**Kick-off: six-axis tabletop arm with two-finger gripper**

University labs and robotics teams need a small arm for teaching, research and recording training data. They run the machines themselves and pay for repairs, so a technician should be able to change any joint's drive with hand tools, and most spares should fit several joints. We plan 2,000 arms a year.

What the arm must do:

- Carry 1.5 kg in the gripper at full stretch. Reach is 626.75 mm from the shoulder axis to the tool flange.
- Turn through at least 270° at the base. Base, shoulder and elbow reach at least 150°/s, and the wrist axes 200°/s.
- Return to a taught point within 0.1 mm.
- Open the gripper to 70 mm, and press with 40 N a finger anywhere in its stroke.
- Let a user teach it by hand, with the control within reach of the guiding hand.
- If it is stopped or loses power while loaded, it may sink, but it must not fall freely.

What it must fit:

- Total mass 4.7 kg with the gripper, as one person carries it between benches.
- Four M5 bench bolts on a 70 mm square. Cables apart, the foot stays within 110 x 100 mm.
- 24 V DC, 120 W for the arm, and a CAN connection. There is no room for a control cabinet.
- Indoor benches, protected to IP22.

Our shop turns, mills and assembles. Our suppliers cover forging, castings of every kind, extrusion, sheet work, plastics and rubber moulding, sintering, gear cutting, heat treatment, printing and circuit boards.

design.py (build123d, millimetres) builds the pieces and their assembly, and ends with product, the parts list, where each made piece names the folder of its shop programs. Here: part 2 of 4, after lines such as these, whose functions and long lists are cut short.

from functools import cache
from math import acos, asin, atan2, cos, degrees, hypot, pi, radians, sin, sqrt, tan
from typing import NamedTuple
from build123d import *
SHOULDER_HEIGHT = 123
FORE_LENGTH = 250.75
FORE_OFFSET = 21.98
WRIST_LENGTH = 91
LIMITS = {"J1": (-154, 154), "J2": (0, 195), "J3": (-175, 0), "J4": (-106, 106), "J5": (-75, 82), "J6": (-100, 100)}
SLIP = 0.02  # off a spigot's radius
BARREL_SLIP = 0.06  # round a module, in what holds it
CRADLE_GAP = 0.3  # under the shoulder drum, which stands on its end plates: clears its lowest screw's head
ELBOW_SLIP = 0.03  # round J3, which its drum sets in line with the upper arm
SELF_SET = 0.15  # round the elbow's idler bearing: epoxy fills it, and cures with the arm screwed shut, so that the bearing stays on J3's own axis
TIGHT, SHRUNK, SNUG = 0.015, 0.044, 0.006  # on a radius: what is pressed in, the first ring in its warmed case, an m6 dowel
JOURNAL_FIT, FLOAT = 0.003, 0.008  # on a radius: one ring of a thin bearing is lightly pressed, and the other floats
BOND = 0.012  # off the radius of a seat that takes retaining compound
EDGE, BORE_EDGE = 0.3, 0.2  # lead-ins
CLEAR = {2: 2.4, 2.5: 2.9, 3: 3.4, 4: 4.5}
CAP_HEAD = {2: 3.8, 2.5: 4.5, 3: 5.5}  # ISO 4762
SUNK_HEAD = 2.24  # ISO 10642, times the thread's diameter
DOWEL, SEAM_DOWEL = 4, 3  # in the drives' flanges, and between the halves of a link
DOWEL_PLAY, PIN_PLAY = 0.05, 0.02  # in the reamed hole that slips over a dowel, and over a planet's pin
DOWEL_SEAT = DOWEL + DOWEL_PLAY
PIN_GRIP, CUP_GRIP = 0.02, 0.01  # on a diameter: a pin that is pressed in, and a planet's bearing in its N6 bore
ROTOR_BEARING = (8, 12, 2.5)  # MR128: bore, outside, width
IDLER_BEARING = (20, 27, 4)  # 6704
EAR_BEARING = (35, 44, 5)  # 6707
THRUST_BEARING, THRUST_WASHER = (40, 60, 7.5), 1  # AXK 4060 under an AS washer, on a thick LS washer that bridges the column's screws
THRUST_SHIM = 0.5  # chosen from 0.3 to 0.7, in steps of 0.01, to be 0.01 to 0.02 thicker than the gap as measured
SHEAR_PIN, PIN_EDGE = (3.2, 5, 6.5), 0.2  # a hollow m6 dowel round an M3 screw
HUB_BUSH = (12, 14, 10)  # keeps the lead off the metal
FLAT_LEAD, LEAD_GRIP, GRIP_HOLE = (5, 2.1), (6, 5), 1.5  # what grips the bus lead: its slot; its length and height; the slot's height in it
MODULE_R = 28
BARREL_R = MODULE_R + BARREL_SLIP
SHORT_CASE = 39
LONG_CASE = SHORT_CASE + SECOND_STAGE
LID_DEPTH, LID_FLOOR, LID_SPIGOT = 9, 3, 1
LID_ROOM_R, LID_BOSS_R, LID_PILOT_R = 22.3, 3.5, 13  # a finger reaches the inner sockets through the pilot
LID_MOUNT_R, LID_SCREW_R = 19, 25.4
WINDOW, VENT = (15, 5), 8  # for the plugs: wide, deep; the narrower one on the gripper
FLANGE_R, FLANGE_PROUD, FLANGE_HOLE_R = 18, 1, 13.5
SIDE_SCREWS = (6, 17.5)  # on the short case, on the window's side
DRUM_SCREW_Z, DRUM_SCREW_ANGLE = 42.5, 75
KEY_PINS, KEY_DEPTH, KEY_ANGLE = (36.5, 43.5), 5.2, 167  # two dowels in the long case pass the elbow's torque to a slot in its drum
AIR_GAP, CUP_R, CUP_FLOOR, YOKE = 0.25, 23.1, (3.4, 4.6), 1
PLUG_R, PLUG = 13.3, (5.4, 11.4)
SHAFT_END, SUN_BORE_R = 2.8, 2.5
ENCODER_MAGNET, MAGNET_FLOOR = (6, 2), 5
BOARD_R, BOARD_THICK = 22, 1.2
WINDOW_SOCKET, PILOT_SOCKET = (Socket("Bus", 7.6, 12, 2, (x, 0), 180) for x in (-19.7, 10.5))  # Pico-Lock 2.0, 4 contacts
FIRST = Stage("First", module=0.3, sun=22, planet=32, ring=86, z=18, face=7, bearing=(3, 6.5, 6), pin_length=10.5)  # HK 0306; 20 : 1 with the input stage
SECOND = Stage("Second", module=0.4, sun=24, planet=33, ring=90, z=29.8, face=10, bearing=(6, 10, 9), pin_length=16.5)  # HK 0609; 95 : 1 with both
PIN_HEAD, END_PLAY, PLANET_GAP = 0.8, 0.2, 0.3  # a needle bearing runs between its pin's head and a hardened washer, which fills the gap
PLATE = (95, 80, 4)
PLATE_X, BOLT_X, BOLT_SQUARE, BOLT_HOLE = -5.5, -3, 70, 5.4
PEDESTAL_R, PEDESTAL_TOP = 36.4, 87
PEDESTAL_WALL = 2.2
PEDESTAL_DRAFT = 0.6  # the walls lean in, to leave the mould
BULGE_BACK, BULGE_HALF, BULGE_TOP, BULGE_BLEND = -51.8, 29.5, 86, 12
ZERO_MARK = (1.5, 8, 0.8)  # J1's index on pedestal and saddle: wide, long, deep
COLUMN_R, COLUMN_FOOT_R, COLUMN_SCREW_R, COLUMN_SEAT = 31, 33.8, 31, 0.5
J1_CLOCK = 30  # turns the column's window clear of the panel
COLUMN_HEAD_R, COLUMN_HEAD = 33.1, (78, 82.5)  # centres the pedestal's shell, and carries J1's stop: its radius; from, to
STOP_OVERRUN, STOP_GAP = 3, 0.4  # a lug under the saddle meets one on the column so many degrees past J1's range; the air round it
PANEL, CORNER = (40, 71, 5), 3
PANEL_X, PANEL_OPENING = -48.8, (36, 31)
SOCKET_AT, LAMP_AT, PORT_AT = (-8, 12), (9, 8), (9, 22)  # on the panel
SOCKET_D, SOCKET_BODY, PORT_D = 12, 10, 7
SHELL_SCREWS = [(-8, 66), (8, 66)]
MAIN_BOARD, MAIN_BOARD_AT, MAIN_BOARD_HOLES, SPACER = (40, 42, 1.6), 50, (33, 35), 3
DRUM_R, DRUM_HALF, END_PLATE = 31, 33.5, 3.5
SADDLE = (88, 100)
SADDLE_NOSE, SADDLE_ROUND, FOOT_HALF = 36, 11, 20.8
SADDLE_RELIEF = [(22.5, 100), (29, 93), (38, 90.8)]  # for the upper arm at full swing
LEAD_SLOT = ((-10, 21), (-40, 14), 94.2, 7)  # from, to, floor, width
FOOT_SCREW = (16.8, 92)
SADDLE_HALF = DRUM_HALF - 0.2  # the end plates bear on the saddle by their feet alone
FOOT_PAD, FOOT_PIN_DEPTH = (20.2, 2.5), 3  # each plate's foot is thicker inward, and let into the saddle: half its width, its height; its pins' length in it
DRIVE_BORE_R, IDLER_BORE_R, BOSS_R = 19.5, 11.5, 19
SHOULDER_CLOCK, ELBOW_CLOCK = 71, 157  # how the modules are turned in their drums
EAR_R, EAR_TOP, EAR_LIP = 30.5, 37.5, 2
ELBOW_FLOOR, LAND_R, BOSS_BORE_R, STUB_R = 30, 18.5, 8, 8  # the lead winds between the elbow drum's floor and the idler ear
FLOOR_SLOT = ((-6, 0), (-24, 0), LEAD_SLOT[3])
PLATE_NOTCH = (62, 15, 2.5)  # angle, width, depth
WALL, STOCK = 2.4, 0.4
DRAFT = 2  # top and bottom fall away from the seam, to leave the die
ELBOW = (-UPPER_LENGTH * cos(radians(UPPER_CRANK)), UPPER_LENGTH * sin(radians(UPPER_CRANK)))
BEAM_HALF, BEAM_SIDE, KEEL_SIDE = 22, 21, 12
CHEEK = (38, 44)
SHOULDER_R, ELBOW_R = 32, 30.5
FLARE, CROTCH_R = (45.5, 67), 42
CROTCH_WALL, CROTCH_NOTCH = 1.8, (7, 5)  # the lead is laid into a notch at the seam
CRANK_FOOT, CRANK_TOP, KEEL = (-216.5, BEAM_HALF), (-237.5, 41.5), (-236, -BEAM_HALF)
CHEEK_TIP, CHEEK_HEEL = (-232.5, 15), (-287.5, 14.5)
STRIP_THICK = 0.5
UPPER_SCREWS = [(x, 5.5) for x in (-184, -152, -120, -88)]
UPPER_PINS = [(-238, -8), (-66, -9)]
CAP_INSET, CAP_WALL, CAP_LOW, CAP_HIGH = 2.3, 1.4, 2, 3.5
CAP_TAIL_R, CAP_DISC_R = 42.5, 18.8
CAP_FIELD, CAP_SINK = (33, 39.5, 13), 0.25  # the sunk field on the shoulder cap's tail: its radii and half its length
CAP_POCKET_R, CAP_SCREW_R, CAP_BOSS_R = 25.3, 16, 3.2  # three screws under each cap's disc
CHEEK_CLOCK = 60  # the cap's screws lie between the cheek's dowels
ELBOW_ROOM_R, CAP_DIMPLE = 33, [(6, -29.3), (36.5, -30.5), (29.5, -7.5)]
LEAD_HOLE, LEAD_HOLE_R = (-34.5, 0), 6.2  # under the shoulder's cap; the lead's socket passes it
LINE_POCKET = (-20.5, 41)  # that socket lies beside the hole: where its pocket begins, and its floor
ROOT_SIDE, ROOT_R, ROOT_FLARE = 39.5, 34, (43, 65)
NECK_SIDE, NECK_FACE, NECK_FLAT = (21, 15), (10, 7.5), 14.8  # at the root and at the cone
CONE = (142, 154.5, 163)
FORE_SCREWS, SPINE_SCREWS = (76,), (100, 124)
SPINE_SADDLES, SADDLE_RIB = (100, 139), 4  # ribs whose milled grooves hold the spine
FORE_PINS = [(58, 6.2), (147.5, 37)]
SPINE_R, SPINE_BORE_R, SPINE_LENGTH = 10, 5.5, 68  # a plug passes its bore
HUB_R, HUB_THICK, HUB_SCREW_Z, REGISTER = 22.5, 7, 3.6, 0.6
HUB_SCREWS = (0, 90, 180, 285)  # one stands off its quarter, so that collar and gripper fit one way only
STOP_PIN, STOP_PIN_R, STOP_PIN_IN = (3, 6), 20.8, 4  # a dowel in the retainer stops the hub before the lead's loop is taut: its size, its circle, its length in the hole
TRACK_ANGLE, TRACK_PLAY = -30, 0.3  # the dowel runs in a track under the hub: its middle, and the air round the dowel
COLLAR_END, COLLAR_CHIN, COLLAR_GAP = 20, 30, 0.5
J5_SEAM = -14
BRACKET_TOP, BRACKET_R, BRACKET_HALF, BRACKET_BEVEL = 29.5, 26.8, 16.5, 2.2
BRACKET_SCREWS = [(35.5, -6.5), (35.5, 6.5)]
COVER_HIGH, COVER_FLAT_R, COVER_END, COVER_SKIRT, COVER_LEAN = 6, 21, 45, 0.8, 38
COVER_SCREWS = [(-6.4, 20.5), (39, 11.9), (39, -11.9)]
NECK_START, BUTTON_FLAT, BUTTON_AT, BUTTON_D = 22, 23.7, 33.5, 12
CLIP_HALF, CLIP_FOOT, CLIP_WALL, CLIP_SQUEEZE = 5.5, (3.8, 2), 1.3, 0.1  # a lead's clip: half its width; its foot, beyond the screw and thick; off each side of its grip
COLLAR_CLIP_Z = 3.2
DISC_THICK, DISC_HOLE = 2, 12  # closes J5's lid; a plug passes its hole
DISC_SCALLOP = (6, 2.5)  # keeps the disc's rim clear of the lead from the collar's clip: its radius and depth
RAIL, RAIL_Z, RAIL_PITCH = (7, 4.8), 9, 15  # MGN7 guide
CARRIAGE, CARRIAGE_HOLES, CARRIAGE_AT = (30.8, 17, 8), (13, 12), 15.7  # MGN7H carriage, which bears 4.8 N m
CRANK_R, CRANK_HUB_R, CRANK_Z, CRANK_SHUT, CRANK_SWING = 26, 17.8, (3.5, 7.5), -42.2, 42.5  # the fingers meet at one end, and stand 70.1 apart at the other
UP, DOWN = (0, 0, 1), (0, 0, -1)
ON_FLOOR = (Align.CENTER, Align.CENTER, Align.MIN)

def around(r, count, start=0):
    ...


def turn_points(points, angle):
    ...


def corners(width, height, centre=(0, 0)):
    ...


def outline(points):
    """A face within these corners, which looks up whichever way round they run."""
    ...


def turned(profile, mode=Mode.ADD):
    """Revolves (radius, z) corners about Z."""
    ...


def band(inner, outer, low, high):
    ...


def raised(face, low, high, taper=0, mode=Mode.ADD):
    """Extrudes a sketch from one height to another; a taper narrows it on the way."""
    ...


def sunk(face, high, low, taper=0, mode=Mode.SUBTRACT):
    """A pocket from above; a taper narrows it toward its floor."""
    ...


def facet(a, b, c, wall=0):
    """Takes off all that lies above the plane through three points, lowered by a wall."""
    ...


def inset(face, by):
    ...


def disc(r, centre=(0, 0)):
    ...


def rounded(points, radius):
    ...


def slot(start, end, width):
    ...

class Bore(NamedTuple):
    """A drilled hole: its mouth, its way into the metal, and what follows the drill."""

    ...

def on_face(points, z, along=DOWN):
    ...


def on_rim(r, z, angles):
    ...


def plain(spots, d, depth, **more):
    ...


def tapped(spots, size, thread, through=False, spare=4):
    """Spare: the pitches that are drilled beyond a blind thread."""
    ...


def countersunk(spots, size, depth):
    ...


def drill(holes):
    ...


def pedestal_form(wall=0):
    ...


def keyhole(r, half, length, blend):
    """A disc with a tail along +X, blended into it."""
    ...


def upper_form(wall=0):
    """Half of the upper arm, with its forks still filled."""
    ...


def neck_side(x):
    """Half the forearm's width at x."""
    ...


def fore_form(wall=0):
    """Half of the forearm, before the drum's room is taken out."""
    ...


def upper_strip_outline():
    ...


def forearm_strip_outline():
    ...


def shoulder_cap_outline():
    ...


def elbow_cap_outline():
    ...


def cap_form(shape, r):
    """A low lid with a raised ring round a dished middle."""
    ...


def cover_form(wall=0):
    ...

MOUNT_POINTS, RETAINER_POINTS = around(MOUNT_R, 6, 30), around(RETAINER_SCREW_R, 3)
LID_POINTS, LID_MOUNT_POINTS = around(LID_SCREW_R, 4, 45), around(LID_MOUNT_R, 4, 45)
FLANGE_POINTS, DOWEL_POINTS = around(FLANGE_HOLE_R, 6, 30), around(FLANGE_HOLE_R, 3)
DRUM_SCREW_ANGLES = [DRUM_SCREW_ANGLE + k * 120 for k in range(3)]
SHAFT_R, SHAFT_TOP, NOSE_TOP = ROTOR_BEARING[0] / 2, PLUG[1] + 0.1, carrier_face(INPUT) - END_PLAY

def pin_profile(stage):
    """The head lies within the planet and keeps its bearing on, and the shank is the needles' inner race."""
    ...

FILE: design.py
def make_planet_pin():
    with BuildPart() as pin:
        turned(pin_profile(FIRST))
    return pin.part


def make_long_planet_pin():
    with BuildPart() as pin:
        turned(pin_profile(SECOND))
    return pin.part


ROTOR_BEARINGS, JOURNAL_R, SUN_SEAT_R = (PLUG[0], PLUG[1] - ROTOR_BEARING[2]), SHAFT_R - BOND, SUN_BORE_R + PIN_GRIP / 2
ROTOR_SHAFT_PROFILE = [(0, SHAFT_END), (SHAFT_R + 1, SHAFT_END), (SHAFT_R + 1, CUP_FLOOR[0]), (JOURNAL_R, CUP_FLOOR[0]), (JOURNAL_R, SHAFT_TOP, EDGE), (SUN_SEAT_R, SHAFT_TOP), (SUN_SEAT_R, NOSE_TOP, EDGE), (0, NOSE_TOP)]
MAGNET_POCKET = Bore((0, 0, SHAFT_END), UP, ENCODER_MAGNET[0] + 0.05, MAGNET_FLOOR - SHAFT_END, blind=True, flat=True)
SEAT_R = ROTOR_BEARING[1] / 2 - JOURNAL_FIT
BEARING_PLUG_PROFILE = [(SEAT_R, PLUG[0], 0.2), (PLUG_R + TIGHT, PLUG[0]), (PLUG_R + TIGHT, PLUG[1], EDGE), (SEAT_R, PLUG[1], 0.2), (SEAT_R, ROTOR_BEARINGS[1]), (SEAT_R - 0.5, ROTOR_BEARINGS[1]),
                        (SEAT_R - 0.5, PLUG[0] + ROTOR_BEARING[2]), (SEAT_R, PLUG[0] + ROTOR_BEARING[2])]


def make_rotor_shaft():
    """The input sun is pressed on its nose, once it stands in its bearings."""
    with BuildPart() as shaft:
        turned(ROTOR_SHAFT_PROFILE)
        drill([MAGNET_POCKET])
    return shaft.part


def make_bearing_plug():
    with BuildPart() as plug:
        turned(BEARING_PLUG_PROFILE)
    return plug.part


DRIVER_HOLES = plain(on_face(LID_MOUNT_POINTS, BOARD_THICK), 3.2, BOARD_THICK)


def make_driver_board():
    with BuildPart() as board:
        Cylinder(BOARD_R, BOARD_THICK, align=ON_FLOOR)
        drill(DRIVER_HOLES)
    return board.part


DISC_R, DISC_HOLES = MODULE_R - 0.4, countersunk(on_face(LID_MOUNT_POINTS, DISC_THICK), 3, DISC_THICK)


def lid_disc_outline():
    radius, deep = DISC_SCALLOP
    with BuildSketch() as cover:
        Circle(DISC_R)
        with Locations((deep - DISC_R - radius, 0)):
            Circle(radius, mode=Mode.SUBTRACT)
        Circle(DISC_HOLE / 2, mode=Mode.SUBTRACT)
    return cover.face()


def make_lid_disc():
    with BuildPart() as cover:
        raised(lid_disc_outline(), 0, DISC_THICK)
        drill(DISC_HOLES)
    return cover.part


# ================================================================ Base
BOLT_POINTS, COLUMN_POINTS = corners(BOLT_SQUARE, BOLT_SQUARE, (BOLT_X, 0)), around(COLUMN_SCREW_R, 6, 30)
PANEL_FEET = [(PANEL_X + PANEL[2] / 2, y) for y in (-17, 17)]
COLUMN_SCREW_HOLES, PANEL_SCREW_HOLES = (countersunk(on_face(points, 0, UP), 3, PLATE[2]) for points in (COLUMN_POINTS, PANEL_FEET))
BASE_PLATE_HOLES = plain(on_face(BOLT_POINTS, 0, UP), BOLT_HOLE, PLATE[2]) + COLUMN_SCREW_HOLES + PANEL_SCREW_HOLES  # four M5 on a 70 mm square


def plate_outline():
    with BuildSketch() as plate, Locations((PLATE_X, 0)):
        RectangleRounded(*PLATE[:2], 4)
    return plate.face()


def make_base_plate():
    with BuildPart() as plate:
        raised(plate_outline(), 0, PLATE[2])
        sunk(disc(COLUMN_FOOT_R), PLATE[2], PLATE[2] - COLUMN_SEAT)
        drill(BASE_PLATE_HOLES)
    return plate.part


THRUST_SEAT = SADDLE[0] - THRUST_BEARING[2] - THRUST_SHIM  # the thrust bearing takes half of the arm's tilting moment off J1's crossed rollers
COLUMN_BASE, J1_FRONT, THRUST_R = PLATE[2] - COLUMN_SEAT, THRUST_SEAT - END_PLATE, THRUST_BEARING[1] / 2 + 0.1
COLUMN_WAIST = [(COLUMN_HEAD_R, COLUMN_HEAD[0]), (COLUMN_R, COLUMN_HEAD[0] - 6), (COLUMN_R, 17), (COLUMN_HEAD_R, 15)]
COLUMN_PROFILE = [(MODULE_R + 0.3, COLUMN_BASE, EDGE), (COLUMN_FOOT_R - SLIP, COLUMN_BASE, EDGE), (COLUMN_FOOT_R - SLIP, 14), COLUMN_WAIST[-1], (COLUMN_HEAD_R, PEDESTAL_TOP, EDGE), (THRUST_R, PEDESTAL_TOP, EDGE), (THRUST_R, THRUST_SEAT),
                  (DRIVE_BORE_R, THRUST_SEAT, 0.2), (DRIVE_BORE_R, J1_FRONT), (BARREL_R, J1_FRONT), (BARREL_R, J1_FRONT - 10), (MODULE_R + 0.3, J1_FRONT - 11)]
COLUMN_TOP_HOLES = countersunk(on_face(MOUNT_POINTS, THRUST_SEAT), 3, END_PLATE)
COLUMN_HOLES = COLUMN_TOP_HOLES + tapped(on_face(turn_points(COLUMN_POINTS, -J1_CLOCK), COLUMN_BASE, UP), 3, 7.5)
COLUMN_WINDOW, COLUMN_WINDOW_R = (J1_FRONT - LONG_CASE - 2.5, 18, 13), 3.5  # for the lead and a fingertip: height, wide, high


def stop_lug(inner, outer, middle=0):
    """A piece of a ring about J1. The two lugs share the angle that the joint and its overrun leave."""
    half = (180 - LIMITS["J1"][1] - STOP_OVERRUN) / 2
    with BuildSketch() as lug:
        Circle(outer)
        Circle(inner, mode=Mode.SUBTRACT)
        add(outline([(0, 0), polar(2 * outer, middle - half), polar(2 * outer, middle + half)]), mode=Mode.INTERSECT)
    return lug.face()


def column_lug():
    """What is left standing of the column's rim, at the back."""
    return stop_lug(THRUST_R - 1, COLUMN_HEAD_R + 1, 180 - J1_CLOCK)


def make_column():
    with BuildPart() as column:
        turned(COLUMN_PROFILE)
        turned(COLUMN_WAIST, Mode.SUBTRACT)
        with BuildSketch(Plane.XY.offset(COLUMN_HEAD[1])):
            Circle(COLUMN_FOOT_R + 1)
            add(column_lug(), mode=Mode.SUBTRACT)
        extrude(amount=PEDESTAL_TOP - COLUMN_HEAD[1], mode=Mode.SUBTRACT)
        with BuildSketch(Plane.YZ), Locations((0, COLUMN_WINDOW[0])):
            RectangleRounded(*COLUMN_WINDOW[1:], COLUMN_WINDOW_R)
        extrude(amount=-COLUMN_FOOT_R, mode=Mode.SUBTRACT)
        drill(COLUMN_HOLES)
    return column.part


def back_wall(z):
    return BULGE_BACK + z * tan(radians(PEDESTAL_DRAFT))


SHELL_HOLES = plain([((back_wall(z - CLEAR[3] / 2 - EDGE), y, z), (1, 0, 0)) for y, z in SHELL_SCREWS], CLEAR[3], PEDESTAL_WALL + 0.1)


@cache
def pedestal_hull():
    (wide, long, deep), top = ZERO_MARK, PEDESTAL_TOP - PLATE[2]
    rim = PEDESTAL_R - top * tan(radians(PEDESTAL_DRAFT))
    with BuildPart() as hull:
        add(pedestal_form())
        sunk(outline(band(rim - deep, PEDESTAL_R + 1, -wide / 2, wide / 2)), top, top - long, 1)
    return hull.part


@cache
def pedestal_moulding():
    roof = PEDESTAL_TOP - PLATE[2] - PEDESTAL_WALL
    with BuildPart() as shell:
        add(pedestal_hull())
        add(pedestal_form(PEDESTAL_WALL), mode=Mode.SUBTRACT)
        raised(disc(PEDESTAL_R - PEDESTAL_WALL - roof * tan(radians(PEDESTAL_DRAFT))), roof, PEDESTAL_TOP, PEDESTAL_DRAFT, Mode.SUBTRACT)
        half, high = PANEL_OPENING[0] / 2, PANEL_OPENING[1]
        opening = outline([(-half - 0.6, -5), (half + 0.6, -5), (half, high), (-half, high)])
        extrude(Plane.YZ.offset(BULGE_BACK - 1) * opening.fillet_2d(3, opening.vertices()), 5, mode=Mode.SUBTRACT)
    return shell.part


def make_pedestal_shell():
    with BuildPart() as shell:
        add(pedestal_moulding())
        drill(SHELL_HOLES)
    return shell.part


MAIN_BOARD_POINTS = corners(*MAIN_BOARD_HOLES, (0, MAIN_BOARD_AT))
PANEL_HOLES = (plain(on_face([SOCKET_AT], PANEL[2]), SOCKET_D, PANEL[2]) + plain(on_face([LAMP_AT], PANEL[2]), 3.1, PANEL[2]) + plain(on_face([PORT_AT], PANEL[2]), PORT_D, PANEL[2])
               + tapped(on_face(SHELL_SCREWS, PANEL[2]), 3, PANEL[2], through=True) + tapped(on_face(MAIN_BOARD_POINTS, PANEL[2]), 2.5, PANEL[2], through=True)
               + tapped([((y, 0, PANEL[2] / 2), (0, 1, 0)) for _, y in PANEL_FEET], 3, 7))


def panel_outline():
    face = outline([(-PANEL[0] / 2, 0), (PANEL[0] / 2, 0), (PANEL[0] / 2, PANEL[1]), (-PANEL[0] / 2, PANEL[1])])
    return face.fillet_2d(CORNER, face.vertices().group_by(Axis.Y)[-1])


def make_panel():
    with BuildPart() as panel:
        raised(panel_outline(), 0, PANEL[2])
        drill(PANEL_HOLES)
    return panel.part


MAIN_HOLES = plain(on_face(corners(*MAIN_BOARD_HOLES), MAIN_BOARD[2]), 2.7, MAIN_BOARD[2])


def make_main_board():
    with BuildPart() as board:
        with BuildSketch():
            RectangleRounded(*MAIN_BOARD[:2], CORNER)
        extrude(amount=MAIN_BOARD[2])
        drill(MAIN_HOLES)
    return board.part


# ================================================================ Shoulder
J1_FLANGE, SADDLE_SEAT = J1_FRONT + FLANGE_PROUD, 5
FOOT_PIN_IN, PIN_ROOM = SHEAR_PIN[2] - FOOT_PIN_DEPTH, 0.5  # a pin's length in the saddle; its seats are deeper by this room
WASHER_PILOT = (THRUST_BEARING[0] / 2 - SLIP, SADDLE[0] - THRUST_WASHER - 2.5)  # guides the thin washer and the needles' cage
LUG_TIP = COLUMN_HEAD[1] + STOP_GAP
NOSE_MARK, TAIL = (SADDLE_NOSE - ZERO_MARK[2] + ZERO_MARK[0] / 2, 0), -SADDLE_NOSE - 0.5
SADDLE_SCREW_HOLES = plain(on_face(FLANGE_POINTS, J1_FLANGE + SADDLE_SEAT), CLEAR[3], SADDLE_SEAT)


def foot_spots(depth):
    return [((a * FOOT_SCREW[0], b * (DRUM_HALF - FOOT_PAD[1] - depth), FOOT_SCREW[1]), (0, -b, 0)) for a in (-1, 1) for b in (-1, 1)]


FOOT_PIN_HOLES = plain(foot_spots(0), SHEAR_PIN[1], FOOT_PIN_IN + PIN_ROOM, blind=True, flat=True, reamed=True)
SADDLE_HOLES = (plain(on_face(FLANGE_POINTS, SADDLE[1]), 6, SADDLE[1] - J1_FLANGE - SADDLE_SEAT, blind=True, flat=True) + SADDLE_SCREW_HOLES + plain(on_face(DOWEL_POINTS, J1_FLANGE, UP), DOWEL_SEAT, 4.5, blind=True, reamed=True)
                + FOOT_PIN_HOLES + tapped(foot_spots(FOOT_PIN_IN + PIN_ROOM), 3, 6.8, spare=2))


@cache
def saddle_plan():
    with BuildSketch() as plan:
        with BuildLine():
            Line((0, SADDLE_HALF), (FOOT_HALF, SADDLE_HALF))
            ThreePointArc((FOOT_HALF, SADDLE_HALF), (SADDLE_NOSE, 0), (FOOT_HALF, -SADDLE_HALF))
            Line((FOOT_HALF, -SADDLE_HALF), (0, -SADDLE_HALF))
            mirror(about=Plane.YZ)
        make_face()
    return plan.face()


@cache
def saddle_side():
    """Seen along the drum: a round tail, the cradle and the relief."""
    with BuildSketch() as side:
        add(outline([(TAIL, J1_FLANGE - 2), (SADDLE_RELIEF[2][0], J1_FLANGE - 2), *SADDLE_RELIEF[::-1], (TAIL, SADDLE[1])]))
        fillet(side.vertices().sort_by_distance((-SADDLE_NOSE, SADDLE[1]))[0], SADDLE_ROUND)
        fillet(side.vertices().sort_by_distance(SADDLE_RELIEF[1])[0], 8.5)
        add(disc(DRUM_R + CRADLE_GAP, (0, SHOULDER_HEIGHT)), mode=Mode.SUBTRACT)
    return side.face()


def foot_notch():
    """Seen along the drum."""
    return outline(band(-FOOT_PAD[0] - 0.1, FOOT_PAD[0] + 0.1, SADDLE[0] - 1, SADDLE[1] + 1))


def saddle_lug():
    return stop_lug(THRUST_R + STOP_GAP, COLUMN_HEAD_R - STOP_GAP)

def make_saddle():
    with BuildPart() as saddle:
        raised(saddle_plan(), *SADDLE)
        raised(saddle_lug(), LUG_TIP, SADDLE[0])
        raised(disc(BOSS_R), J1_FLANGE - REGISTER, SADDLE[0])
        raised(disc(WASHER_PILOT[0]), WASHER_PILOT[1], SADDLE[0])
        raised(disc(FLANGE_R), J1_FLANGE - REGISTER, J1_FLANGE, mode=Mode.SUBTRACT)
        extrude(Plane.XZ * saddle_side(), DRUM_HALF + 1, both=True, mode=Mode.INTERSECT)
        for way in (-1, 1):
            extrude(Plane.XZ.offset(way * DRUM_HALF) * foot_notch(), FOOT_PAD[1], dir=(0, way, 0), mode=Mode.SUBTRACT)
        sunk(slot(*LEAD_SLOT[:2], LEAD_SLOT[3]), SADDLE[1], LEAD_SLOT[2])
        raised(disc(ZERO_MARK[0] / 2, NOSE_MARK), SADDLE[0], SADDLE_RELIEF[1][1], mode=Mode.SUBTRACT)
        drill(SADDLE_HOLES)
    return saddle.part


PIN_R = SHEAR_PIN[1] / 2 + SNUG
SHEAR_PIN_PROFILE = [(SHEAR_PIN[0] / 2, 0), (PIN_R, 0, PIN_EDGE), (PIN_R, SHEAR_PIN[2], PIN_EDGE), (SHEAR_PIN[0] / 2, SHEAR_PIN[2])]


def make_shear_pin():
    with BuildPart() as pin:
        turned(SHEAR_PIN_PROFILE)
    return pin.part


DRUM_SEAM = DRUM_HALF - LONG_CASE  # where a module's lid begins
LID_BACK = DRUM_SEAM - LID_DEPTH
DRUM_HOLES = countersunk(on_rim(DRUM_R, DRUM_SEAM + DRUM_SCREW_Z, DRUM_SCREW_ANGLES), 3, DRUM_R - MODULE_R + 0.2)
DRUM_WINDOW, DRUM_WINDOW_R, DRUM_WINDOW_ASIDE = (DRUM_SEAM - WINDOW[1] / 2, 17, 11), 3.2, 2.5  # for a fingertip, and wider where the lead comes from
SHOULDER_DRUM_PROFILE = [(BARREL_R, -DRUM_HALF, EDGE), (DRUM_R, -DRUM_HALF, EDGE), (DRUM_R, DRUM_HALF, EDGE), (BARREL_R, DRUM_HALF, EDGE)]
EAR_SEAT, BOSS_JOURNAL_R = EAR_TOP - EAR_BEARING[2], EAR_BEARING[0] / 2 - FLOAT
JOURNAL_END = EAR_SEAT - 2 * END_PLAY  # the ear bearing floats between this shoulder and the upper arm's cheek
WINDING_Z, ELBOW_BORE_R = -(ELBOW_FLOOR + EAR_SEAT) / 2, MODULE_R + ELBOW_SLIP
ELBOW_DRUM_PROFILE = [(BOSS_BORE_R, -EAR_TOP, EDGE), (BOSS_JOURNAL_R, -EAR_TOP, EDGE), (BOSS_JOURNAL_R, -JOURNAL_END), (LAND_R, -JOURNAL_END), (LAND_R, -ELBOW_FLOOR), (DRUM_R, -ELBOW_FLOOR, EDGE),
                      (DRUM_R, DRUM_HALF, EDGE), (ELBOW_BORE_R, DRUM_HALF, EDGE), (ELBOW_BORE_R, LID_BACK), (BOSS_BORE_R, LID_BACK, EDGE)]
BOSS_HOLES = tapped(on_face(FLANGE_POINTS, -EAR_TOP, UP), 3, EAR_TOP + LID_BACK, through=True) + plain(on_face(DOWEL_POINTS, -EAR_TOP, UP), DOWEL - PIN_GRIP, 4.5, blind=True, reamed=True)


def make_drum(profile):
    with BuildPart() as drum:
        turned(profile)
        with BuildSketch(Plane.YZ), Locations((DRUM_WINDOW_ASIDE, DRUM_WINDOW[0])):
            RectangleRounded(*DRUM_WINDOW[1:], DRUM_WINDOW_R)
        extrude(amount=-DRUM_R, mode=Mode.SUBTRACT)
        drill(DRUM_HOLES)
    return drum.part


def make_shoulder_drum():
    return make_drum(SHOULDER_DRUM_PROFILE)


def key_slot():
    """Seen from the upper arm: across, and along the drum."""
    return slot((0, DRUM_SEAM + KEY_PINS[0] - 0.5), (0, DRUM_HALF + DOWEL), DOWEL + SLIP)


def make_elbow_drum():
    with BuildPart() as drum:
        add(make_drum(ELBOW_DRUM_PROFILE))
        extrude(Rot(0, 0, KEY_ANGLE) * (Plane.YZ * key_slot()), DRUM_R, mode=Mode.SUBTRACT)
        raised(slot(*FLOOR_SLOT), -EAR_TOP, LID_BACK, mode=Mode.SUBTRACT)
        drill(BOSS_HOLES)
    return drum.part


@cache
def end_plate_outline():
    with BuildSketch() as plate:
        Circle(DRUM_R)
        Rectangle(2 * FOOT_HALF, SHOULDER_HEIGHT - SADDLE[0], align=(Align.CENTER, Align.MAX))
        fillet([v for v in plate.vertices() if abs(abs(v.X) - FOOT_HALF) < 1e-3 and v.Y > -DRUM_R], 3.5)
    return plate.face()


FOOT_POINTS = [(way * FOOT_SCREW[0], FOOT_SCREW[1] - SHOULDER_HEIGHT) for way in (-1, 1)]
FOOT_HOLES = countersunk(on_face(FOOT_POINTS, END_PLATE), 3, END_PLATE + FOOT_PAD[1])
FOOT_PIN_SEATS = plain(on_face(FOOT_POINTS, -FOOT_PAD[1], UP), SHEAR_PIN[1] + DOWEL_PLAY, FOOT_PIN_DEPTH + PIN_ROOM, blind=True, flat=True, reamed=True)
DRIVE_PLATE_HOLES = countersunk(on_face(turn_points(MOUNT_POINTS, SHOULDER_CLOCK), END_PLATE), 3, END_PLATE)
IDLER_PLATE_HOLES = countersunk(on_face(turn_points(LID_MOUNT_POINTS, -SHOULDER_CLOCK), END_PLATE), 3, END_PLATE)


@cache
def foot_pad_outline():
    with BuildSketch() as pad:
        with Locations((0, SADDLE[0] - SHOULDER_HEIGHT)):
            Rectangle(2 * FOOT_PAD[0], SADDLE[1] - SADDLE[0], align=(Align.CENTER, Align.MIN))
        Circle(DRUM_R + BARREL_SLIP, mode=Mode.SUBTRACT)
        fillet(pad.vertices().group_by(Axis.Y)[-1], 0.4)
    return pad.face()


def plate_notch():
    return Rot(0, 0, PLATE_NOTCH[0]) * rounded([(DRUM_R - 3, -PLATE_NOTCH[1] / 2), (DRUM_R + 7, -PLATE_NOTCH[1] / 2), (DRUM_R + 7, PLATE_NOTCH[1] / 2), (DRUM_R - 3, PLATE_NOTCH[1] / 2)], 2.2)


def make_drive_plate():
    with BuildPart() as plate:
        raised(end_plate_outline(), 0, END_PLATE)
        raised(foot_pad_outline(), -FOOT_PAD[1], 0)
        sunk(disc(DRIVE_BORE_R), END_PLATE, 0)
        raised(plate_notch(), 0, PLATE_NOTCH[2], mode=Mode.SUBTRACT)
        drill(DRIVE_PLATE_HOLES + FOOT_HOLES + FOOT_PIN_SEATS)
    return plate.part


def make_idler_plate():
    with BuildPart() as plate:
        raised(end_plate_outline(), 0, END_PLATE)
        raised(foot_pad_outline(), -FOOT_PAD[1], 0)
        sunk(disc(IDLER_BORE_R), END_PLATE, 0)
        drill(IDLER_PLATE_HOLES + FOOT_HOLES + FOOT_PIN_SEATS)
    return plate.part


HUB_FLANGE, JOURNAL = DRUM_HALF + LID_BACK, (CHEEK[0] + LID_BACK, CHEEK[0] + LID_BACK + IDLER_BEARING[2])
IDLER_JOURNAL_R, COIL_ROOM = IDLER_BEARING[0] / 2 + JOURNAL_FIT, (LID_PILOT_R - 1.5, HUB_FLANGE - 1.8)
IDLER_HUB_PROFILE = [(COIL_ROOM[0], -2, EDGE), (LID_PILOT_R - SLIP, -2, EDGE), (LID_PILOT_R - SLIP, 0), (LID_MOUNT_R + 4, 0, EDGE), (LID_MOUNT_R + 4, HUB_FLANGE, EDGE), (IDLER_BORE_R - 0.5, HUB_FLANGE), (IDLER_BORE_R - 0.5, JOURNAL[0]),
                     (IDLER_JOURNAL_R, JOURNAL[0]), (IDLER_JOURNAL_R, JOURNAL[1], EDGE), (HUB_BUSH[1] / 2, JOURNAL[1], EDGE), (HUB_BUSH[1] / 2, COIL_ROOM[1], EDGE), COIL_ROOM]  # hollow for the lead and its coil
IDLER_HUB_HOLES = plain(on_face(LID_MOUNT_POINTS, HUB_FLANGE), CLEAR[3], HUB_FLANGE)


def make_idler_hub():
    with BuildPart() as hub:
        turned(IDLER_HUB_PROFILE)
        drill(IDLER_HUB_HOLES)
    return hub.part


# ================================================================ Upper arm and forearm: each half is drawn above its seam, and the idler halves are mirrored
UPPER_AXES = [(0, 0), ELBOW]
CAP_POINTS = {(0, 0): around(CAP_SCREW_R, 3), ELBOW: around(CAP_SCREW_R, 3, ELBOW_CLOCK - CHEEK_CLOCK)}  # about each axis
JOIN_SEAT, SPINE_SEAT = 5, SPINE_R + 3.6  # where the screws' heads bear
DRIVE_FACE, BOLT_FLOOR, BEARING_FLOOR = DRUM_HALF + FLANGE_PROUD, CHEEK[0] + 3, CHEEK[0] + IDLER_BEARING[2]


def shifted(points, by):
    return [(x + by[0], y + by[1]) for x, y in points]


def cheeks(drive):
    """Each half is bolted on at one axis, and runs on a bearing at the other: the centre and the floor under the cap, for each."""
    bolted, running = UPPER_AXES if drive else UPPER_AXES[::-1]
    return (bolted, BOLT_FLOOR), (running, BEARING_FLOOR)


def posts(points, r, low, high):
    """Drafted bosses that narrow toward the seam."""
    return [Solid.make_cone(r, r + tan(radians(1.5)) * (high - low), high - low, Plane((x, y, low))) for x, y in points]


def lead_in(d, z, centre=(0, 0)):
    """The cast mouth of a bearing's bore."""
    return Solid.make_cone(d / 2 + 0.45, d / 2 - 0.4, 1.2, Plane((*centre, z - 0.1)))


def rib(x, y0, y1, low, high, thick=1.8):
    half, lean = thick / 2, tan(radians(DRAFT)) * (high - low)
    return Solid.extrude(Plane.XZ.offset(-y0) * outline([(x - half, low), (x + half, low), (x + half + lean, high), (x - half - lean, high)]), (0, y1 - y0, 0))


@cache
def upper_hull(drive):
    """The outside of a half, with what the die sinks into it."""
    with BuildPart() as hull:
        add(upper_form())
        for centre, floor in cheeks(drive):
            sunk(disc(CAP_POCKET_R, centre), CHEEK[1] + 0.01, floor, 5)
        bolted = cheeks(drive)[0][0]
        for pad in shifted(CAP_POINTS[bolted], bolted):
            raised(disc(CAP_BOSS_R + 0.3, pad), BOLT_FLOOR, BEARING_FLOOR, 10)
        sunk(inset(upper_strip_outline(), -0.2), BEAM_SIDE + 0.1, BEAM_SIDE - STRIP_THICK, 5)
        if not drive:
            sunk(slot((0, 0), LEAD_HOLE, 2 * LEAD_HOLE_R), CHEEK[1] + 0.01, BEARING_FLOOR, 5)
            sunk(slot((LINE_POCKET[0], 0), LEAD_HOLE, 2 * LEAD_HOLE_R - 0.8), BEARING_FLOOR, LINE_POCKET[1], 5)
            add(posts(UPPER_SCREWS, 3.1, JOIN_SEAT, BEAM_SIDE), mode=Mode.SUBTRACT)
    return hull.part


@cache
def upper_room(drive):
    """What the die's core takes out of a half: the hollow, both forks, and the cored holes."""
    lean = tan(radians(DRAFT)) * CHEEK[0]
    with BuildPart() as room:
        add(upper_form(WALL))
        add(posts(UPPER_SCREWS, 3.1 if drive else 4.9, 0, BEAM_SIDE), mode=Mode.SUBTRACT)
        add([rib(x, -BEAM_HALF, BEAM_HALF, 9, BEAM_SIDE) for x, _ in UPPER_SCREWS], mode=Mode.SUBTRACT)
        add(posts(UPPER_PINS, 2.9, 0, CHEEK[1]) + posts([(0, 0)], CROTCH_R + 0.5 + CROTCH_WALL, 0, CHEEK[1]), mode=Mode.SUBTRACT)
        with BuildSketch(Plane.XZ):
            Polygon((0, 0), (CROTCH_R + 0.5, 0), (CROTCH_R + 0.5 - lean, CHEEK[0]), (0, CHEEK[0]), align=None)
            fillet(vertices().sort_by_distance((CROTCH_R, CHEEK[0]))[0], 4)
        revolve(axis=Axis.Z)
        raised(disc(ELBOW_ROOM_R + lean, ELBOW), 0, CHEEK[0], DRAFT)
        raised(outline([(ELBOW[0] - 45, CHEEK_HEEL[1] + 0.8), (ELBOW[0], CHEEK_HEEL[1] + 7), (ELBOW[0], CRANK_TOP[1] - 1), (ELBOW[0] + 50, CRANK_TOP[1] - 1), (ELBOW[0] + 50, 95), (ELBOW[0] - 45, 95)]), 0, CHEEK[0], 0.5)
        raised(outline(shifted([(ROOT_R - 2, -11), (45, -11), (45, 10), (ROOT_R - 3.5, 10)], ELBOW)), CHEEK[0] - 1, ROOT_SIDE + 0.6, 4)  # for the folded forearm
        (bolted, _), (running, _) = cheeks(drive)
        if drive:
            sunk(disc(BOSS_R + 0.2), CHEEK[0], DRIVE_FACE - REGISTER, 3)
            raised(disc(FLANGE_R - STOCK), DRIVE_FACE - REGISTER, DRIVE_FACE - STOCK + 0.1, 5)
        else:
            sunk(disc(LAND_R, ELBOW), CHEEK[0], EAR_TOP - STOCK, 3)
            raised(disc(LEAD_HOLE_R - 0.3, LEAD_HOLE), CHEEK[0] - 1, CHEEK[1] - 1, 4)
            raised(slot(LEAD_HOLE, (-CROTCH_R - 6, 0), CROTCH_NOTCH[0]), 0, CROTCH_NOTCH[1], 5)
        raised(disc(8, bolted), DRUM_HALF, CHEEK[1] - 1, 4)
        raised(disc(idler_seat(drive)[0].d / 2 - 0.2, running), CHEEK[0], CHEEK[1] - 1, 3.5)
        add(lead_in(idler_seat(drive)[0].d, CHEEK[0], running))
    return room.part


UPPER_JOIN_HOLES = plain(on_face(UPPER_SCREWS, JOIN_SEAT), CLEAR[3], JOIN_SEAT)


def cheek_pattern(points, drive):
    """The bolted cheek's holes, and how thick it is there."""
    return (turn_points(points, CHEEK_CLOCK), BOLT_FLOOR - DRIVE_FACE) if drive else (shifted(turn_points(points, ELBOW_CLOCK), ELBOW), BOLT_FLOOR - EAR_TOP)


def cheek_holes(drive):
    points, thick = cheek_pattern(FLANGE_POINTS, drive)
    return plain(on_face(points, BOLT_FLOOR), CLEAR[3], thick)


def seam_dowel_holes(points, drive):
    """The dowels are pressed into the drive half, and the idler half slips over them."""
    return plain(on_face(points, 0, UP), SEAM_DOWEL + (0 if drive else DOWEL_PLAY), 5, blind=True, reamed=True)


def cheek_dowel_holes(drive):
    points, thick = cheek_pattern(DOWEL_POINTS, drive)
    return plain(on_face(points, BOLT_FLOOR - thick, UP), DOWEL_SEAT, thick, reamed=True)


def idler_seat(drive):
    """The elbow's bearing is bonded in its seat, and the shoulder's floats."""
    return plain(on_face([cheeks(drive)[1][0]], BEARING_FLOOR), IDLER_BEARING[1] + 2 * (SELF_SET if drive else FLOAT), IDLER_BEARING[2])


def upper_holes(drive):
    bolted, running = (on_face(shifted(CAP_POINTS[centre], centre), BEARING_FLOOR) for centre, _ in cheeks(drive))
    caps = tapped(bolted, 2, BEARING_FLOOR - EAR_TOP, through=not drive) + tapped(running, 2, BEARING_FLOOR - CHEEK[0], through=True)
    return caps + seam_dowel_holes(UPPER_PINS, drive) + cheek_dowel_holes(drive) + cheek_holes(drive) + (tapped(on_face(UPPER_SCREWS, 0, UP), 3, 8) if drive else UPPER_JOIN_HOLES)


def make_upper_drive_half():
    with BuildPart() as half:
        add(upper_hull(True))
        add(upper_room(True), mode=Mode.SUBTRACT)
        raised(disc(FLANGE_R), DRUM_HALF, DRIVE_FACE, mode=Mode.SUBTRACT)
        drill(idler_seat(True) + upper_holes(True))
    return half.part


def make_upper_idler_half():
    with BuildPart() as half:
        add(upper_hull(False))
        add(upper_room(False), mode=Mode.SUBTRACT)
        raised(disc(LAND_R + 1, ELBOW), DRUM_HALF, EAR_TOP, mode=Mode.SUBTRACT)
        drill(idler_seat(False) + upper_holes(False))
        mirror(about=Plane.XY, mode=Mode.REPLACE)
    return half.part


FORE_POINTS, SPINE_POINTS = ([(x, FORE_OFFSET) for x in row] for row in (FORE_SCREWS, SPINE_SCREWS))
NECK_PLANE = Plane((0, 0, neck_side(0)), x_dir=(1, 0, neck_side(1) - neck_side(0)), z_dir=(neck_side(0) - neck_side(1), 0, 1))
FORE_END = CONE[2] - 0.1


def ear_heights(drive):
    """The underside of an ear: at its rim, and at its middle."""
    return (DRIVE_FACE - REGISTER,) * 2 if drive else (ELBOW_FLOOR + STOCK, EAR_SEAT)


def ear_seat(drive):
    """For the stub, or for the bearing."""
    low = ear_heights(drive)[1]
    return plain(on_face([(0, 0)], low, UP), 2 * STUB_R if drive else EAR_BEARING[1] - 2 * JOURNAL_FIT, EAR_TOP - low)


GROOVE_ENDS = (SPINE_SADDLES[0] - 6, SPINE_SADDLES[1] + 3.5)


def spine_groove(r):
    return Solid.revolve(Pos(0, FORE_OFFSET) * outline(band(*GROOVE_ENDS, 0, r)), 180, Axis((0, FORE_OFFSET, 0), (1, 0, 0)))


@cache
def fore_hull(drive):
    with BuildPart() as hull:
        add(fore_form())
        facet((FORE_END - 0.45, 0, MODULE_R), (FORE_END - 0.45, 1, MODULE_R), (FORE_END, 0, 0))
        raised(disc(EAR_R + tan(radians(DRAFT)) * DRUM_HALF), 0, EAR_TOP, DRAFT)
        sunk(disc(ROOT_R + 0.3), ROOT_SIDE + 1, EAR_TOP, 5)
        add(NECK_PLANE.location * Solid.extrude(Pos(0, 0, -STRIP_THICK) * inset(forearm_strip_outline(), -0.2), (0, 0, 1)), mode=Mode.SUBTRACT)
        add(posts(SPINE_POINTS, 3.05, SPINE_SEAT, NECK_SIDE[0]) + posts([] if drive else FORE_POINTS, 3.05, JOIN_SEAT, NECK_SIDE[0]), mode=Mode.SUBTRACT)
    return hull.part


@cache
def fore_room(drive):
    rim, middle = ear_heights(drive)
    with BuildPart() as room:
        add(fore_form(WALL))
        raised(disc(ROOT_R + WALL), middle, ROOT_SIDE, -10, Mode.SUBTRACT)
        add(posts(SPINE_POINTS, 4.8, 0, NECK_SIDE[0]) + posts(FORE_POINTS, 3.1 if drive else 4.8, 0, NECK_SIDE[0]), mode=Mode.SUBTRACT)
        add(posts(FORE_PINS, 2.9, 0, ROOT_SIDE) + [rib(x, 0, 2 * FORE_OFFSET, 10, NECK_SIDE[0]) for x in FORE_SCREWS + SPINE_SCREWS[1:]], mode=Mode.SUBTRACT)
        add([rib(x, 0, 2 * FORE_OFFSET, 0, NECK_SIDE[0], SADDLE_RIB) for x in SPINE_SADDLES], mode=Mode.SUBTRACT)
        add(spine_groove(SPINE_R - STOCK))
        raised(disc(DRUM_R + 0.4 + tan(radians(1.5)) * DRUM_HALF), 0, rim, 1.5)
        raised(disc(EAR_R - EAR_LIP), rim - 1, middle, 3)
        raised(disc(ear_seat(drive)[0].d / 2 - 0.15), middle - 1, ROOT_SIDE, 3.5)
        if not drive:
            add(lead_in(EAR_BEARING[1], middle))
    return room.part


EAR_SCREW_HOLES = countersunk(on_face(FLANGE_POINTS, EAR_TOP), 3, EAR_TOP - DRIVE_FACE)
EAR_HOLES = EAR_SCREW_HOLES + plain(on_face(DOWEL_POINTS, EAR_TOP), DOWEL_SEAT, EAR_TOP - DRIVE_FACE, reamed=True)
SPINE_SCREW_HOLES = plain(on_face(SPINE_POINTS, SPINE_SEAT), CLEAR[3], SPINE_SEAT - SPINE_R + 1)
FORE_JOIN_HOLES = plain(on_face(FORE_POINTS, JOIN_SEAT), CLEAR[3], JOIN_SEAT)


def fore_holes(drive):
    return seam_dowel_holes(FORE_PINS, drive) + SPINE_SCREW_HOLES + (EAR_HOLES + tapped(on_face(FORE_POINTS, 0, UP), 3, 8) if drive else FORE_JOIN_HOLES)


def fore_half(drive):
    with BuildPart() as half:
        add(fore_hull(drive))
        add([fore_room(drive), spine_groove(SPINE_R)], mode=Mode.SUBTRACT)
        drill(ear_seat(drive) + fore_holes(drive))
        if drive:
            raised(disc(FLANGE_R), DRUM_HALF, DRIVE_FACE, mode=Mode.SUBTRACT)
        else:
            mirror(about=Plane.XY, mode=Mode.REPLACE)
    return half.part


def make_forearm_drive_half():
    return fore_half(True)


def make_forearm_idler_half():
    return fore_half(False)


STUB_JOURNAL_R = IDLER_BEARING[0] / 2 - FLOAT
STUB_FLAT = FLANGE_HOLE_R - SUNK_HEAD * 3 / 2 - 0.1  # flats on the collar let J3's output screws out past it
STUB_PROFILE = [(STUB_R - 3, DRIVE_FACE + 0.2, EDGE), (STUB_R - BOND, DRIVE_FACE + 0.2, EDGE), (STUB_R - BOND, EAR_TOP), (IDLER_BORE_R - 0.5, EAR_TOP), (IDLER_BORE_R - 0.5, CHEEK[0]),
                (STUB_JOURNAL_R, CHEEK[0]), (STUB_JOURNAL_R, BEARING_FLOOR, EDGE), (STUB_R - 3, BEARING_FLOOR, EDGE)]


def make_elbow_stub():
    with BuildPart() as stub:
        turned(STUB_PROFILE)
        for angle in range(30, 360, 60):
            raised(Rot(0, 0, angle) * outline(band(STUB_FLAT, IDLER_BORE_R, -5, 5)), EAR_TOP, CHEEK[0], mode=Mode.SUBTRACT)
    return stub.part


SPINE_FLANGE = 4
SPINE_PROFILE = [(SPINE_BORE_R, -2, 0.8), (LID_PILOT_R - SLIP, -2, EDGE), (LID_PILOT_R - SLIP, 0), (LID_MOUNT_R + 4.5, 0, EDGE), (LID_MOUNT_R + 4.5, SPINE_FLANGE, EDGE), (SPINE_R, SPINE_FLANGE, 1), (SPINE_R, SPINE_LENGTH, 0.5), (SPINE_BORE_R, SPINE_LENGTH, 0.8)]
SPINE_FLANGE_HOLES = countersunk(on_face(LID_MOUNT_POINTS, SPINE_FLANGE), 3, SPINE_FLANGE)
SPINE_HOLES = SPINE_FLANGE_HOLES + tapped([spot for x in SPINE_SCREWS for spot in on_rim(SPINE_R, CONE[2] - x, (0, 180))], 3, SPINE_R - SPINE_BORE_R + 0.5, through=True)


def make_spine():
    with BuildPart() as spine:
        turned(SPINE_PROFILE)
        drill(SPINE_HOLES)
    return spine.part


# ---------------------------------------------------------------- Caps and strips
@cache
def shoulder_cap_hull():
    inner, outer, half = CAP_FIELD
    with BuildSketch() as field:
        Circle(outer)
        Circle(inner, mode=Mode.SUBTRACT)
        Rectangle(2 * outer, 2 * half, align=(Align.MAX, Align.CENTER), mode=Mode.INTERSECT)
        fillet(field.vertices(), 1.2)
    with BuildPart() as hull:
        add(cap_form(shoulder_cap_outline(), SHOULDER_R - CAP_INSET))
        sunk(field.face(), CAP_LOW + 0.1, CAP_LOW - CAP_SINK, 40)
    return hull.part


@cache
def elbow_cap_hull():
    with BuildSketch() as dimple:
        add(outline(CAP_DIMPLE))
        Circle(ELBOW_R + 1.5, mode=Mode.SUBTRACT)
        fillet(dimple.vertices(), 1.2)
    with BuildPart() as hull:
        add(cap_form(elbow_cap_outline(), ELBOW_R - CAP_INSET))
        sunk(dimple.face(), CAP_LOW + 0.1, CAP_LOW - CAP_SINK, 40)
    return hull.part


CAP_FOOT = BEARING_FLOOR - CHEEK[1]
CAP_SEAT = CAP_FOOT + CAP_WALL


def cap_wells(axis):
    return posts(CAP_POINTS[axis], CAP_HEAD[2] / 2 + 0.2, CAP_SEAT, CAP_LOW)


def cap_holes(axis):
    return plain(on_face(CAP_POINTS[axis], CAP_SEAT), CLEAR[2], CAP_WALL)


def make_cap(hull, shape, axis):
    with BuildPart() as cap:
        add(hull)
        raised(inset(shape, CAP_WALL), 0, CAP_LOW - CAP_WALL, 10, Mode.SUBTRACT)
        add(posts(CAP_POINTS[axis], CAP_BOSS_R, CAP_FOOT, CAP_LOW - CAP_WALL))
        add(cap_wells(axis), mode=Mode.SUBTRACT)
        drill(cap_holes(axis))
    return cap.part


def make_shoulder_cap():
    return make_cap(shoulder_cap_hull(), shoulder_cap_outline(), (0, 0))


@cache
def make_drive_elbow_cap():
    return make_cap(elbow_cap_hull(), elbow_cap_outline(), ELBOW)


def make_idler_elbow_cap():
    with BuildPart() as cap:
        add(mirror(make_drive_elbow_cap(), Plane.XY, mode=Mode.PRIVATE))
    return cap.part


def make_strip(shape):
    with BuildPart() as strip:
        raised(shape, 0, STRIP_THICK)
    return strip.part


def make_cap_disc():
    return make_strip(disc(CAP_DISC_R))


def make_upper_strip():
    return make_strip(upper_strip_outline())


def make_forearm_strip():
    return make_strip(forearm_strip_outline())


# ================================================================ Wrist
HUB_PROFILE = [(FLANGE_R, -REGISTER, 0.2), (HUB_R - SLIP, -REGISTER, EDGE), (HUB_R - SLIP, HUB_THICK, EDGE), (8, HUB_THICK, EDGE), (8, 0), (FLANGE_R, 0)]
HUB_CLOCK, COLLAR_CLOCK = 15, 45
HUB_SCREW_HOLES = countersunk(on_face(FLANGE_POINTS, HUB_THICK), 3, HUB_THICK)
HUB_HOLES = HUB_SCREW_HOLES + plain(on_face(DOWEL_POINTS[:1], HUB_THICK), DOWEL_SEAT, HUB_THICK, reamed=True) + tapped(on_rim(HUB_R - SLIP, HUB_SCREW_Z, [a + HUB_CLOCK for a in HUB_SCREWS]), 3, 5.3)
TRACK_FLOOR = STOP_PIN[1] - STOP_PIN_IN - FLANGE_PROUD + TRACK_PLAY


def stop_track():
    """Open to the hub's rim. Its ends meet the dowel just beyond J4's range, which is the wider of the two."""
    r = STOP_PIN[0] / 2
    half = LIMITS["J4"][1] + STOP_OVERRUN + degrees(asin(r / STOP_PIN_R))
    with BuildSketch() as track:
        Circle(MODULE_R)
        Circle(STOP_PIN_R - r - TRACK_PLAY, mode=Mode.SUBTRACT)
        add(outline([(0, 0), *[polar(2 * MODULE_R, TRACK_ANGLE + a) for a in (half, 180, -half)]]), mode=Mode.SUBTRACT)
        fillet([v for v in track.vertices() if hypot(v.X, v.Y) < STOP_PIN_R and abs(v.Y) > 1], r + TRACK_PLAY)
    return track.face()


def make_hub():
    with BuildPart() as hub:
        turned(HUB_PROFILE)
        raised(stop_track(), -REGISTER, TRACK_FLOOR, mode=Mode.SUBTRACT)
        drill(HUB_HOLES)
    return hub.part


J4_SEAM = CONE[2] + LID_DEPTH
J5_AXIS = FORE_LENGTH - J4_SEAM - SHORT_CASE - FLANGE_PROUD  # from the J4 flange
COLLAR_PROFILE = [(HUB_R, -COLLAR_GAP, EDGE), (MODULE_R, -COLLAR_GAP, EDGE), (MODULE_R, J5_AXIS - COLLAR_END), (0, J5_AXIS - COLLAR_END), (0, HUB_THICK), (HUB_R, HUB_THICK)]
CRADLE_HOLES = countersunk(on_face([(-J5_SEAM - z, 0) for z in SIDE_SCREWS], HUB_THICK, UP), 4, J5_AXIS - MODULE_R - HUB_THICK + 0.2)
COLLAR_RIM_HOLES = countersunk(on_rim(MODULE_R, HUB_SCREW_Z, [a + COLLAR_CLOCK for a in HUB_SCREWS]), 3, MODULE_R - HUB_R + 0.2)
COLLAR_CLIP_HOLES = tapped(on_rim(MODULE_R, COLLAR_CLIP_Z, [0]), 4, MODULE_R - HUB_R + 0.5, through=True)
COLLAR_NOTCHES = [((18, 0), (MODULE_R + 6, 0), 12), ((-26.5, 8.5), (-MODULE_R - 6, 8.5), 7)]  # from, to, width
COLLAR_NOTCH_FLOOR = HUB_THICK + 1


@cache
def cradle_cut():
    """Seen along J5: the cradle, and the chin that the neck swings past."""
    with BuildSketch() as cut:
        add(disc(MODULE_R + SLIP, (0, J5_AXIS)))
        add(outline([(-14, J5_AXIS - 23.3), (-MODULE_R - 2, J5_AXIS - COLLAR_CHIN - 0.5), (-MODULE_R - 2, J5_AXIS), (-14, J5_AXIS)]))
    return cut.face()


def make_collar():
    with BuildPart() as collar:
        turned(COLLAR_PROFILE)
        extrude(Plane.YZ * cradle_cut(), MODULE_R + 1, both=True, mode=Mode.SUBTRACT)
        for notch in COLLAR_NOTCHES:
            sunk(slot(*notch), J5_AXIS, COLLAR_NOTCH_FLOOR)
        drill(CRADLE_HOLES + COLLAR_RIM_HOLES + COLLAR_CLIP_HOLES)
    return collar.part


PLUG_Z = -WINDOW_SOCKET.high / 2
CLIP_LEAD = PLUG_Z - SIDE_SCREWS[0]  # a clip's x runs from its screw along the barrel, and its z outward from the barrel's crest
CLIP_ROOM = (CLIP_LEAD + GRIP_HOLE - LEAD_GRIP[1], CLIP_LEAD + GRIP_HOLE)

CLIP_TOP, CLIP_LOW = LEAD_GRIP[0] + CLIP_WALL, sqrt(MODULE_R**2 - CLIP_HALF**2) - MODULE_R - 0.1
CLIP_HOLES = plain(on_face([(0, 0)], CLIP_FOOT[1]), CLEAR[4], CLIP_FOOT[1] - CLIP_LOW)


@cache
def clip_hull():
    with BuildPart() as hull:
        raised(rounded(band(CLIP_ROOM[0] - CLIP_WALL - 0.3, CLIP_FOOT[0], -CLIP_HALF, CLIP_HALF), 1.5), CLIP_LOW, CLIP_FOOT[1], 1)
        raised(rounded(band(CLIP_ROOM[0] - CLIP_WALL, CLIP_ROOM[1] + CLIP_WALL, 0.3 - CLIP_HALF, CLIP_HALF - 0.3), 1.2), CLIP_FOOT[1], CLIP_TOP, 1)
        fillet(hull.edges().group_by(Axis.Z)[-1], 0.6)
    return hull.part


def make_lead_clip():
    """Shuts a slit grip in against the barrel, and squeezes it on the lead, which enters by the slot."""
    half, slit = LEAD_SLOT[3] / 2 - CLIP_SQUEEZE, FLAT_LEAD[0] / 2 + 0.1
    with BuildPart() as clip:
        add(clip_hull())
        extrude(Plane.YZ * disc(MODULE_R, (0, -MODULE_R)), MODULE_R, both=True, mode=Mode.SUBTRACT)
        raised(outline(band(*CLIP_ROOM, -half, half)), CLIP_LOW, LEAD_GRIP[0], 0.5, Mode.SUBTRACT)
        raised(rounded(band(-MODULE_R, CLIP_ROOM[1] - 0.2, -slit, slit), 0.8), CLIP_LOW, CLIP_TOP, 0.5, Mode.SUBTRACT)
        drill(CLIP_HOLES)
    return clip.part


J5_FLANGE = J5_SEAM + SHORT_CASE + FLANGE_PROUD
BRACKET_LOW, NECK_END = J5_FLANGE - REGISTER, WRIST_LENGTH - FLANGE_PROUD - SHORT_CASE - LID_DEPTH
BRACKET_END = NECK_END - 0.2
BRACKET_FLANGE_HOLES = countersunk(on_face(FLANGE_POINTS, BRACKET_TOP), 3, BRACKET_TOP - J5_FLANGE)
BRACKET_NECK_HOLES = countersunk(on_face(BRACKET_SCREWS, BRACKET_TOP), 4, BRACKET_TOP - BRACKET_LOW)
BRACKET_HOLES = BRACKET_FLANGE_HOLES + BRACKET_NECK_HOLES + plain(on_face(DOWEL_POINTS[:1], BRACKET_TOP), DOWEL_SEAT, BRACKET_TOP - J5_FLANGE, reamed=True) + tapped(on_face(COVER_SCREWS, BRACKET_LOW, UP), 2, BRACKET_TOP - BRACKET_LOW, through=True)


def bracket_outline(end=BRACKET_END):
    return keyhole(BRACKET_R, BRACKET_HALF, end, 10)


def make_bracket():
    with BuildPart() as bracket:
        raised(bracket_outline(), BRACKET_LOW, BRACKET_TOP)
        chamfer(bracket.edges().group_by(Axis.Z)[-1].sort_by(Axis.X)[:-1], BRACKET_BEVEL)
        raised(disc(FLANGE_R), BRACKET_LOW, J5_FLANGE, mode=Mode.SUBTRACT)
        drill(BRACKET_HOLES)
    return bracket.part


COVER_WALL, COVER_SEAT = 1.4, 1.2
COVER_HOLES = plain(on_face(COVER_SCREWS, COVER_SEAT), CLEAR[2], COVER_SEAT)


@cache
def cover_hull():
    with BuildPart() as hull:
        add(cover_form())
        for x, y in COVER_SCREWS:
            out = (x, 2 * y) if x > 0 else (2 * x, 2 * y)
            sunk(slot((x, y), out, 4.6), COVER_HIGH, COVER_SEAT, 1)
    return hull.part


def make_wrist_cover():
    with BuildPart() as room:
        add(cover_form(COVER_WALL))
        for x, y in COVER_SCREWS:
            raised(disc(3.6, (x, y)), 0, COVER_HIGH, -1, Mode.SUBTRACT)
    with BuildPart() as cover:
        add(cover_hull())
        add(room.part, mode=Mode.SUBTRACT)
        drill(COVER_HOLES)
    return cover.part


NECK_LENGTH, NECK_FLOOR, NECK_PILOT, NECK_CRADLE_R = NECK_END - NECK_START, 4, 2, MODULE_R + 0.6
NECK_BORE_R, NECK_SLOT = LID_PILOT_R - 1.5, ((0, 0), (2 * MODULE_R, 0), LEAD_SLOT[3])  # the lead is laid into an open slot
NECK_PROFILE = [(NECK_BORE_R, -NECK_LENGTH), (MODULE_R, -NECK_LENGTH, EDGE), (MODULE_R, 0, EDGE), (LID_PILOT_R - SLIP, 0), (LID_PILOT_R - SLIP, NECK_PILOT, EDGE), (NECK_BORE_R, NECK_PILOT, EDGE)]
NECK_SCREW_HOLES = plain(on_face(LID_MOUNT_POINTS, -NECK_FLOOR, UP), CLEAR[3], NECK_FLOOR)
NECK_HOLES = (plain(on_face(LID_MOUNT_POINTS, -NECK_LENGTH, UP), 6, NECK_LENGTH - NECK_FLOOR, blind=True, flat=True) + NECK_SCREW_HOLES
              + tapped([((-BRACKET_LOW, y, x - NECK_END), (1, 0, 0)) for x, y in BRACKET_SCREWS], 4, 7))
BUTTON_SEAT = Bore((0, BUTTON_FLAT, BUTTON_AT - NECK_END), (0, -1, 0), BUTTON_D, BUTTON_FLAT - 9.5, blind=True, flat=True)


def make_neck():
    with BuildPart() as neck:
        turned(NECK_PROFILE)
        extrude(Plane.YZ * disc(NECK_CRADLE_R, (0, -NECK_END)), MODULE_R + 1, both=True, mode=Mode.SUBTRACT)
        split(bisect_by=Plane.ZX.offset(BUTTON_FLAT), keep=Keep.BOTTOM)
        split(bisect_by=Plane.YZ.offset(-BRACKET_LOW), keep=Keep.TOP)
        sunk(slot(*NECK_SLOT), NECK_PILOT, -LEAD_GRIP[1])
        drill([*NECK_HOLES, BUTTON_SEAT])
    return neck.part


# ================================================================ Gripper
RAIL_TOP, CARRIAGE_TOP = RAIL_Z + RAIL[1], RAIL_Z + CARRIAGE[2]
RAIL_POINTS = [((k + 0.5) * RAIL_PITCH, 0) for k in range(-5, 5)]
RAIL_SCREWS = [p for p in RAIL_POINTS if abs(p[0]) > CRANK_R + 8]
RIB_START = CRANK_R + 7
